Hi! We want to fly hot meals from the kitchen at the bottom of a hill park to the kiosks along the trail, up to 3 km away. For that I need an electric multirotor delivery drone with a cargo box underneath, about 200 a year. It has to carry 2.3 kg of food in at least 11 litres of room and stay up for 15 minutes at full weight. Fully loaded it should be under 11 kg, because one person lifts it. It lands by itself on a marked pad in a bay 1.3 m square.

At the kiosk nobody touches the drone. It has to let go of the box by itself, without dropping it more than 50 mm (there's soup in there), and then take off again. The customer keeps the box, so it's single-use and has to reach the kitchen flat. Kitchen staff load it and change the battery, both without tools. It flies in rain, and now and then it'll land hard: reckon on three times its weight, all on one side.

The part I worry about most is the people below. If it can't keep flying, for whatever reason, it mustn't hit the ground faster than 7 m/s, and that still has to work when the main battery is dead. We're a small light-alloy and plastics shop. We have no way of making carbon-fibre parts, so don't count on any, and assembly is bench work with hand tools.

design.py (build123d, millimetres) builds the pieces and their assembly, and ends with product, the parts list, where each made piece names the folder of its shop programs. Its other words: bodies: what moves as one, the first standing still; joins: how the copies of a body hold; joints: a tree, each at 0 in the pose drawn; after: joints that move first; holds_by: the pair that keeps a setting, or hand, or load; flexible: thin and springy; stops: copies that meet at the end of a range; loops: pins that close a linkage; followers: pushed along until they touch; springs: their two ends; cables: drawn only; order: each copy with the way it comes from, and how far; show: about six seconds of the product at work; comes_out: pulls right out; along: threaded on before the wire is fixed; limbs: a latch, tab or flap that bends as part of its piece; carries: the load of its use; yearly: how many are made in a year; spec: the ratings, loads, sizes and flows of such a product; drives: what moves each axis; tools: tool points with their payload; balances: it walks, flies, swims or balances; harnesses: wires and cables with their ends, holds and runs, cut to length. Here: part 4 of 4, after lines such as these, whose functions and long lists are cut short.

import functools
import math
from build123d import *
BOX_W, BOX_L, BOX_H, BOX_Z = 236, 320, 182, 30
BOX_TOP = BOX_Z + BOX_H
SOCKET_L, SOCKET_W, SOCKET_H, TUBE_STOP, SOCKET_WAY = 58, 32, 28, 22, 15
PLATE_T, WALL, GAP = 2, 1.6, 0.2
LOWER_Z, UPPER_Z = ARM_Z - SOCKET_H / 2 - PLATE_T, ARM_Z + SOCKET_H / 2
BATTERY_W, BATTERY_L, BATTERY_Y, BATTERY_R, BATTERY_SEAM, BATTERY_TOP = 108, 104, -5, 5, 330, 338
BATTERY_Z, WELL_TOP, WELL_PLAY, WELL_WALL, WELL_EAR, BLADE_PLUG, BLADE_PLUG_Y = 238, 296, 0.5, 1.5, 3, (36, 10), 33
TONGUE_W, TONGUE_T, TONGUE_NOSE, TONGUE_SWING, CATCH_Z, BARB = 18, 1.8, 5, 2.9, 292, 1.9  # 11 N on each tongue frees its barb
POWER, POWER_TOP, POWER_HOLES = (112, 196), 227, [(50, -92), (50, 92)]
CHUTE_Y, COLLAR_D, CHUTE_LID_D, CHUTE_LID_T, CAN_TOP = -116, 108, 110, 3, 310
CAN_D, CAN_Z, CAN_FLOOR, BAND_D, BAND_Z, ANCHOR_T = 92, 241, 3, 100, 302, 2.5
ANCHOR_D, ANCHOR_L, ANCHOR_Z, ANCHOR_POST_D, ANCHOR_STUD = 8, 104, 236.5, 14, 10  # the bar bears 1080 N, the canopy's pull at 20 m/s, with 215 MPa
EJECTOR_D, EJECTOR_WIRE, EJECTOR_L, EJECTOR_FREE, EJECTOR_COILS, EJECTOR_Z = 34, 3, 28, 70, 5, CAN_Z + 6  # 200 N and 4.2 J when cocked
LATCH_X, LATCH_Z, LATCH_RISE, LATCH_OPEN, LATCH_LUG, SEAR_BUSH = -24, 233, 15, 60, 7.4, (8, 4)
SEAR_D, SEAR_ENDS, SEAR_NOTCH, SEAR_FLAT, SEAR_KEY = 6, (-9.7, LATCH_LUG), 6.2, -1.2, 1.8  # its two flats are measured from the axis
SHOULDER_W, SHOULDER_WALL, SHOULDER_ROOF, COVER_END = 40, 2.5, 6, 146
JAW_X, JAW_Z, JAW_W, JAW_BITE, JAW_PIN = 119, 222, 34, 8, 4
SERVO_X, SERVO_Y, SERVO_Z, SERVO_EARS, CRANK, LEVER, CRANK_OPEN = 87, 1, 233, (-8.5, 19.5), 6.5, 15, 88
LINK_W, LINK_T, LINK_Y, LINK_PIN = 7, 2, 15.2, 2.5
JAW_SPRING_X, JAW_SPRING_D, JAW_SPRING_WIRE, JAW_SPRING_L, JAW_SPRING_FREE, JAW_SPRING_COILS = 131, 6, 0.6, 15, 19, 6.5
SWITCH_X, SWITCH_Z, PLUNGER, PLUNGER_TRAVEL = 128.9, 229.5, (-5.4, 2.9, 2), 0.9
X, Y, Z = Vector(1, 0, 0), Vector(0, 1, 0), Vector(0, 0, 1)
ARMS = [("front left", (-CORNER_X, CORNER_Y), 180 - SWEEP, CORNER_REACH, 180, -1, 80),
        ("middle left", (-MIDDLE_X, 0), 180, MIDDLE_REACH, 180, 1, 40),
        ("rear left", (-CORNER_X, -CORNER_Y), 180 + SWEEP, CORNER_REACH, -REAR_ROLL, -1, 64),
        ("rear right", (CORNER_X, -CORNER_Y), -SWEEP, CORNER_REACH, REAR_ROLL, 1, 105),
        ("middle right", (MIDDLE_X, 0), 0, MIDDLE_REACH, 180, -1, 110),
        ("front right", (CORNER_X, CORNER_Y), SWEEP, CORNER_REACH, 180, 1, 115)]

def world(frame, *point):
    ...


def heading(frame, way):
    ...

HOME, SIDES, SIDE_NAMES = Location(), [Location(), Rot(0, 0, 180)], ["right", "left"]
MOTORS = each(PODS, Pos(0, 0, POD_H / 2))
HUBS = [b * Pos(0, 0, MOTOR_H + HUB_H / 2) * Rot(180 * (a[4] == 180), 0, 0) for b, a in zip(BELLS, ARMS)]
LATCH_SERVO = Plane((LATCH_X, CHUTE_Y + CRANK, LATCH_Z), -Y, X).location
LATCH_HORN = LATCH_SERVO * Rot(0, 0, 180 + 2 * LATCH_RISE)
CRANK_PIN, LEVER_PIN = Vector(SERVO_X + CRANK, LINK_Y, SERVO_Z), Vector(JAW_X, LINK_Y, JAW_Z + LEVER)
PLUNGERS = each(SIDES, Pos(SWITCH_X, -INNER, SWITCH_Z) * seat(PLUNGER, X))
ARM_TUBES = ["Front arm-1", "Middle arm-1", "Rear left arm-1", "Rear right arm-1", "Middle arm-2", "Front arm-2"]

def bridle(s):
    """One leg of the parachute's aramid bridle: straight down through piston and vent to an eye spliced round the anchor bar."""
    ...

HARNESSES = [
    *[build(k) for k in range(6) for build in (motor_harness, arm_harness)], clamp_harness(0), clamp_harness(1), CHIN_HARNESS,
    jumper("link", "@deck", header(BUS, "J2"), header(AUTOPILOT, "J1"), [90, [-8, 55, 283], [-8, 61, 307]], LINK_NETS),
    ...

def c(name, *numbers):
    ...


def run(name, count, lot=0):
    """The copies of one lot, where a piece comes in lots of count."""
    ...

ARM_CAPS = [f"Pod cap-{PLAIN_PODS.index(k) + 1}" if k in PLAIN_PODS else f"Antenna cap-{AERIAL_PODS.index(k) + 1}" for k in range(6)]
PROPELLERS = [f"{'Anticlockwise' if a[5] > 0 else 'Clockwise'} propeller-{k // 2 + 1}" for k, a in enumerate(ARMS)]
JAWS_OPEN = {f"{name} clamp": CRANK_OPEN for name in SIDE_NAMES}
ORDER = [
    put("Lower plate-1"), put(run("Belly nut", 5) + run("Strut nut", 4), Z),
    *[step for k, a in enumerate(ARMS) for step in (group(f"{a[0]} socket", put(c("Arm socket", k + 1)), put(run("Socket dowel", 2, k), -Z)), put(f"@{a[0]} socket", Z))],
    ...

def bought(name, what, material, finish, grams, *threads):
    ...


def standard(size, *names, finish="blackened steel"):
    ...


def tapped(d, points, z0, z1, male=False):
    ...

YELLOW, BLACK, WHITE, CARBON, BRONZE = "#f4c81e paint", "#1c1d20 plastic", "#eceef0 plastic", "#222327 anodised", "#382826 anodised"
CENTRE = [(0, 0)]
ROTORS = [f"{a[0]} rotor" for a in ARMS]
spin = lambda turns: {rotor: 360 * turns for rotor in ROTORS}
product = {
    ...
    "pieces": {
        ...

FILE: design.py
        **bought("Jaw pin", "socket shoulder screw 4 x 40, M3", "stainless steel", "blackened steel", 5, tapped(3, CENTRE, -SHOULDER_W, -SHOULDER_W - 6, True)),
        **bought("Box tape", "double-sided carton tape 25 x 160", "PET", "clear", 0.5),
        **bought("Canopy", "packed toroidal ripstop parachute canopy 1.6 m with lines", "fabric", "orange fabric", 150),
        **bought("Parachute controller", "parachute trigger unit with inertial sensor, radio, disarm input and backup supply, 5 V", "ABS", BLACK, 14),
        **bought("Tail lamp", "potted green LED module 30 x 10, 5 V 0.5 W", "PC", "white plastic", 3),
        **{name: {"bought": what, "material": "rubber", "finish": "black rubber", "grams": 0.3, "flexible": True} for name, what in (
            ("Grommet", "rubber grommet for a 6 mm hole, 6 x 4, 2 mm panel"), ("Long edge guard", "rubber grommet strip for a 2 mm panel, 87 long"), ("Short edge guard", "rubber grommet strip for a 2 mm panel, 55 long"))},
        **bought("Frame standoff", "aluminium hexagon standoff M3 x 28, female-female", "aluminium", "red anodised", 1.7, tapped(3, CENTRE, 0, 9), tapped(3, CENTRE, SOCKET_H, SOCKET_H - 9)),
        **bought("Board standoff", "aluminium hexagon standoff M3 x 25, male-female", "aluminium", "red anodised", 1.8, tapped(3, CENTRE, 0, 9), tapped(3, CENTRE, LOWER_Z - POWER_TOP, LOWER_Z - POWER_TOP + 8, True)),
        **bought("Anchor standoff", "stainless hexagon standoff M3 x 28, male-female", "stainless steel", "stainless steel", 5.8, tapped(3, CENTRE, 0, 9), tapped(3, CENTRE, SOCKET_H, SOCKET_H + ANCHOR_STUD, True)),
        # Machine screws without a lock nut go in with threadlocker
        **standard("ISO7380 M3x4", "Arm locking screw", "Pod locking screw"), **standard("ISO7380 M3x5", "Controller screw", "Damper screw"),
        **standard("ISO7380 M3x6", "Power board screw", "Nose screw", "Chin bar screw", "Shell screw", "Belly screw"),
        **standard("ISO7380 M3x8", "Lower frame screw", "Upper frame screw", "Standoff screw", "Motor screw", "Bar screw", "Well screw"),
        **standard("ISO7380 M3x10", "Anchor screw", "Strut screw"), **standard("ISO7380 M3x12", "Guide screw"), **standard("ISO7380 M3x14", "Propeller screw"), **standard("ISO7380 M3x30", "Leg bolt"),
        **standard("ISO7380 M2.5x6", "Antenna screw", "Radio screw", "Computer screw"), **standard("ISO7380 M2.5x10", "Radar screw"), **standard("ISO7380 M2.5x12", "Cap screw"), **standard("ISO7380 M2.5x30", "Fan screw"),
        **standard("ISO4762 M3x10", "Pinch screw"), **standard("ISO4762 M3x14", "Shoulder screw"), **standard("ISO4762 M2x6", "Camera screw", "Servo screw"), **standard("ISO4762 M2x8", "Switch screw"),
        **standard("TAPPING 2.2x6.5", "Chin screw", "Battery screw", "Latch screw", "Collar screw", finish="stainless steel"), **standard("ISO7380 M2.5x8", "Cover screw"),
        **standard("ISO7089 M3", "Controller washer", finish="stainless steel"), **standard("ORING 83x3", "Lid seal", finish="black rubber"),  # the seal is greased silicone of 40 Shore A
        **standard("ISO10511 M3", "Leg nut", "Guide nut", "Jaw nut"), **standard("CLINCH M3", "Belly nut", "Well nut", "Strut nut", finish="stainless steel"),
        **standard("INSERT M3x5", "Nose insert", "Stand insert", "Cocking insert", "Shell insert", "Well insert", finish="brass"),
        **{name: {"bought": f"ISO2338 {size}", "finish": "stainless steel"} for name, size in (("Socket dowel", "3x6"), ("Link pin", "2.5x8"), ("Latch pin", "2.5x8"), ("Leg pin", "3x24"), ("Skid pin", "3x20"))},
    },
    "bodies": {
        "frame": ["Lower plate-1"],
        **{rotor: [f"{part}-{k + 1}" for part in ("Motor bell", "Motor magnets", "Motor shaft clip", "Hub plate")] + [PROPELLERS[k]] + run("Propeller screw", 2, k) for k, rotor in enumerate(ROTORS)},
        **{f"{name} horn": c("Servo horn", k + 1) + c("Link pin", 2 * k + 1) for k, name in enumerate(SIDE_NAMES)},
        **{f"{name} link": c("Clamp link", k + 1) for k, name in enumerate(SIDE_NAMES)},
        **{f"{name} jaw": c("Jaw", k + 1) + run("Jaw bush", 2, k) + c("Link pin", 2 * k + 2) for k, name in enumerate(SIDE_NAMES)},
        **{f"{name} plunger": c("Switch plunger", k + 1) for k, name in enumerate(SIDE_NAMES)},
        "latch": ["Servo horn-3", "Latch pin-1"],
        "sear": ["Latch shaft-1", "Latch crank-1"],
        "parachute": ["Parachute piston-1", "Ejector hook-1", "Canopy-1", "Parachute lid-1", "Lid seal-1"],
        "battery": ["Battery case-1", "Cell pack-1", "Battery lid-1", "Cell pad-1", "Battery button-1", "Battery breather-1", *run("Battery screw", 4)],
        "box": ["Cargo box-1", *run("Box tape", 3)],
    },
    "joins": [
        *[join for k in range(6) for join in (
            [ARM_TUBES[k], f"Arm socket-{k + 1}", "clamp"], [ARM_TUBES[k], f"Motor pod-{k + 1}", "glue"], [f"Lamp lens-{k + 1}", ARM_CAPS[k], "glue"],
            *[[bung, ARM_TUBES[k], "press"] for bung in run("Arm bung", 2, k)], *[[pin, f"Arm socket-{k + 1}", "press"] for pin in run("Socket dowel", 2, k)])],
        *[[web, "Lower plate-1", "glue"] for web in run("Frame web", 4)], *[[strip, "Cargo box-1", "glue"] for strip in run("Box tape", 3)],
        *[["Anchor bar-1", post, "glue"] for post in run("Anchor post", 2)],  # retaining compound keeps the captive bar from fretting
        ["Dipole clip-1", "Rear left arm-1", "glue"], ["Antenna saddle-1", "Middle arm-2", "glue"], ["Rod antenna-1", "Antenna saddle-1", "glue"],
        *[[copy, host, "press"] for name, count, host in (("Belly nut", 5, "Lower plate-1"), ("Well nut", 4, "Upper plate-1"), ("Nose insert", 4, "Nose-1"), ("Stand insert", 2, "Camera stand-1"), ("Strut nut", 4, "Lower plate-1"),
                                                          ("Shell insert", 6, "Top shell-1"), ("Well insert", 2, "Battery well-1"), ("Cocking insert", 2, "Parachute can-1"), ("Sear bush", 2, "Parachute can-1"))
          for copy in run(name, count)],  # the nuts are clinched and the knurled inserts melted in
        *[[copy, "Belly-1", "glue"] for copy in run("Box pad", 4) + ["Tail lens-1", "Type plate-1"]],
        ["Blade plug-1", "Power board-1", "solder"], ["Box switch-1", "Power board-1", "solder"], ["Battery button-1", "Battery case-1", "snap"],
        ["Plug seal-1", "Battery well-1", "glue"], ["Rim seal-1", "Battery well-1", "glue"], ["Collar seal-1", "Top shell-1", "glue"], ["Cell pad-1", "Battery lid-1", "glue"], ["Battery breather-1", "Battery case-1", "glue"],
        ["Battery lid-1", "Battery case-1", "glue"],  # a bead of sealant closes the seam
        ["Parachute controller-1", "Parachute can-1", "glue"], ["Tail lamp-1", "Parachute can-1", "glue"],
        ["Canopy-1", "Parachute piston-1", "rests"], ["Parachute lid-1", "Canopy-1", "rests"],  # the canopy is packed tight, and the lid is held by the grip of its seal
        *[join for k, n in enumerate((1, 2)) for join in (
            *[[bush, f"Jaw-{n}", "press"] for bush in run("Jaw bush", 2, k)],
            [f"Link pin-{2 * n - 1}", f"Servo horn-{n}", "glue"], [f"Link pin-{2 * n}", f"Jaw-{n}", "glue"],
            [f"Leg pin-{n}", f"Skid tee-{n}", "glue"], [f"Skid pin-{3 * n}", f"Skid tee-{n}", "glue"], [f"Leg-{n}", f"Skid tee-{n}", "glue"], [f"Skid-{n}", f"Skid tee-{n}", "glue"],
            [f"Skid pin-{3 * n - 2}", f"Foot post-{2 * n}", "glue"], [f"Skid pin-{3 * n - 1}", f"Foot post-{2 * n - 1}", "glue"], *[[f"Skid-{n}", post, "glue"] for post in run("Foot post", 2, k)])],
        *[[f"Foot-{n}", f"Foot post-{n}", "glue"] for n in range(1, 5)],
        ["Latch pin-1", "Servo horn-3", "glue"], ["Latch crank-1", "Latch shaft-1", "glue"], ["Ejector hook-1", "Parachute piston-1", "glue"],
        ["Grommet-1", "Upper plate-1", "snap"], *[[guard, "Upper plate-1", "glue"] for guard in ["Long edge guard-1", *run("Short edge guard", 2)]],
    ],
    "joints": [
        *[{"name": rotor, "type": "hinge", "on": "frame", "moves": rotor, "at": world(MOTORS[k], 0, 0, 0), "axis": heading(HUBS[k], Z * ARMS[k][5])} for k, rotor in enumerate(ROTORS)],
        *[joint for name, side in zip(SIDE_NAMES, SIDES) for joint in (
            {"name": f"{name} clamp", "type": "hinge", "on": "frame", "moves": f"{name} horn", "at": world(side, SERVO_X, 8, SERVO_Z), "axis": heading(side, -Y), "range": [0, CRANK_OPEN]},
            {"name": f"{name} link", "type": "hinge", "on": f"{name} horn", "moves": f"{name} link", "at": world(side, *CRANK_PIN), "axis": heading(side, -Y)},
            {"name": f"{name} jaw", "type": "hinge", "on": "frame", "moves": f"{name} jaw", "at": world(side, JAW_X, 0, JAW_Z), "axis": heading(side, -Y)})],
        *[{"name": f"{name} plunger", "type": "slide", "on": "frame", "moves": f"{name} plunger", "at": world(p, 0, 0, 1.5), "axis": heading(p, -Z), "range": [-0.1, PLUNGER_TRAVEL]} for name, p in zip(SIDE_NAMES, PLUNGERS)],
        {"name": "parachute latch", "type": "hinge", "on": "frame", "moves": "latch", "at": world(LATCH_SERVO, 0, 0, 7), "axis": [-1, 0, 0], "range": [0, 2 * LATCH_OPEN]},
        {"name": "sear", "type": "hinge", "on": "frame", "moves": "sear", "at": [0, CHUTE_Y, LATCH_Z], "axis": [-1, 0, 0]},
        {"name": "eject", "type": "slide", "on": "frame", "moves": "parachute", "at": [0, CHUTE_Y, CAN_Z], "axis": [0, 0, 1], "range": [0, EJECTOR_FREE - EJECTOR_L], "after": {"parachute latch": 2 * LATCH_OPEN},
         "comes_out": True, "holds_by": ["Latch shaft-1", "Ejector hook-1"]},
        {"name": "battery swap", "type": "slide", "on": "frame", "moves": "battery", "at": [0, BATTERY_Y, BATTERY_Z], "axis": [0, 0, 1], "range": [0, 100], "after": {"right tongue": TONGUE_SWING, "left tongue": TONGUE_SWING},
         "comes_out": True, "holds_by": "hand"},  # the tongues latch it in the well; a hand carries it only once they are pressed
        {"name": "box release", "type": "slide", "on": "frame", "moves": "box", "at": [0, 0, BOX_TOP], "axis": [0, 0, -1], "range": [0, BOX_Z], "after": JAWS_OPEN,
         "comes_out": True, "holds_by": "hand"},  # the jaws carry it; once they open it drops to the pad or into a hand
    ],
    "loops": [*[{"between": [f"{name} link", f"{name} jaw"], "at": world(side, *LEVER_PIN), "axis": [0, 1, 0]} for name, side in zip(SIDE_NAMES, SIDES)],
              {"between": ["sear", "latch"], "type": "slot", "at": world(LATCH_HORN, CRANK, 0, SEAR_ENDS[0] + LINK_T / 2 - LATCH_X), "axis": [1, 0, 0], "along": heading(Rot(LATCH_RISE, 0, 0), Y)}],
    "followers": [{"joint": f"{name} plunger", "between": [f"Switch plunger-{k + 1}", f"Jaw-{k + 1}"], "toward": 1} for k, name in enumerate(SIDE_NAMES)],
    "limbs": [{"name": f"{name} tongue", "of": "Battery lid-1", "at": [s * (BATTERY_W / 2 - 1.3), 0, BATTERY_SEAM - GAP], "axis": [0, s, 0], "range": [0, TONGUE_SWING],
               "box": [[s * BATTERY_W / 2 - 4, -TONGUE_W / 2 - 0.4, CATCH_Z - TONGUE_NOSE - 1], [s * BATTERY_W / 2 + 4, TONGUE_W / 2 + 0.4, BATTERY_SEAM - GAP]]} for name, s in zip(SIDE_NAMES, (1, -1))],
    "stops": [*[{"joint": f"{name} clamp", "at": 0, "between": [f"Servo horn-{k + 1}", f"Shoulder cover-{k + 1}"]} for k, name in enumerate(SIDE_NAMES)],
              {"joint": "battery swap", "at": 0, "between": ["Battery case-1", "Battery well-1"]}],
    "springs": [{"copy": "Ejector spring-1", "from": ["frame", [0, CHUTE_Y, EJECTOR_Z]], "to": ["parachute", [0, CHUTE_Y, EJECTOR_Z + EJECTOR_L]]},
                *[{"copy": f"Jaw spring-{k + 1}", "from": [f"{name} jaw", world(SIDES[k], JAW_SPRING_X, 0, JAW_Z)], "to": ["frame", world(SIDES[k], JAW_SPRING_X, 0, JAW_Z + JAW_SPRING_L)]} for k, name in enumerate(SIDE_NAMES)]],
    "drives": [*[{"joint": rotor, "by": [f"Motor stator-{k + 1}", f"Motor magnets-{k + 1}"], "rated": 0.5, "peak": 0.85, "speed": 5800 * 6} for k, rotor in enumerate(ROTORS)],
               *[{"joint": joint, "by": [f"Servo-{k + 1}", f"Servo horn-{k + 1}"], "rated": 0.3, "peak": 0.65, "speed": 500} for k, joint in enumerate([*JAWS_OPEN, "parachute latch"])]],
    "tools": [{"on": "Cargo box-1", "at": [0, 0, BOX_Z + BOX_H / 2], "payload_kg": 2.3}],
    "balances": True,
    "harnesses": HARNESSES,
    "cables": [bridle(1), bridle(-1)],
    "order": ORDER,
    "show": [{"move": spin(4), "seconds": 2, "steady": True}, {"move": JAWS_OPEN, "seconds": 0.7}, {"move": {"box release": BOX_Z}, "seconds": 0.6}, {"move": {"box release": 0}, "seconds": 0.8},
             {"move": dict.fromkeys(JAWS_OPEN, 0), "seconds": 0.7}, {"move": spin(8), "seconds": 2, "steady": True}],
    "carries": [{"on": ["Cargo box-1"], "newtons": 23}],
    "spec": {"grams": 7700, "volts": 44.4, "watts": 1400, "run_hours": 0.25,  # 10 kg at takeoff, less 2.3 kg of payload
             "loads": [*[{"on": f"Motor base-{n}", "newtons": 30, "way": [0, 0, 1]} for n in (4, 5, 6)],  # full thrust of a rotor
                       {"on": "Anchor bar-1", "newtons": 1080, "way": [0, 0, 1]}]},  # the canopy opens at 20 m/s
}
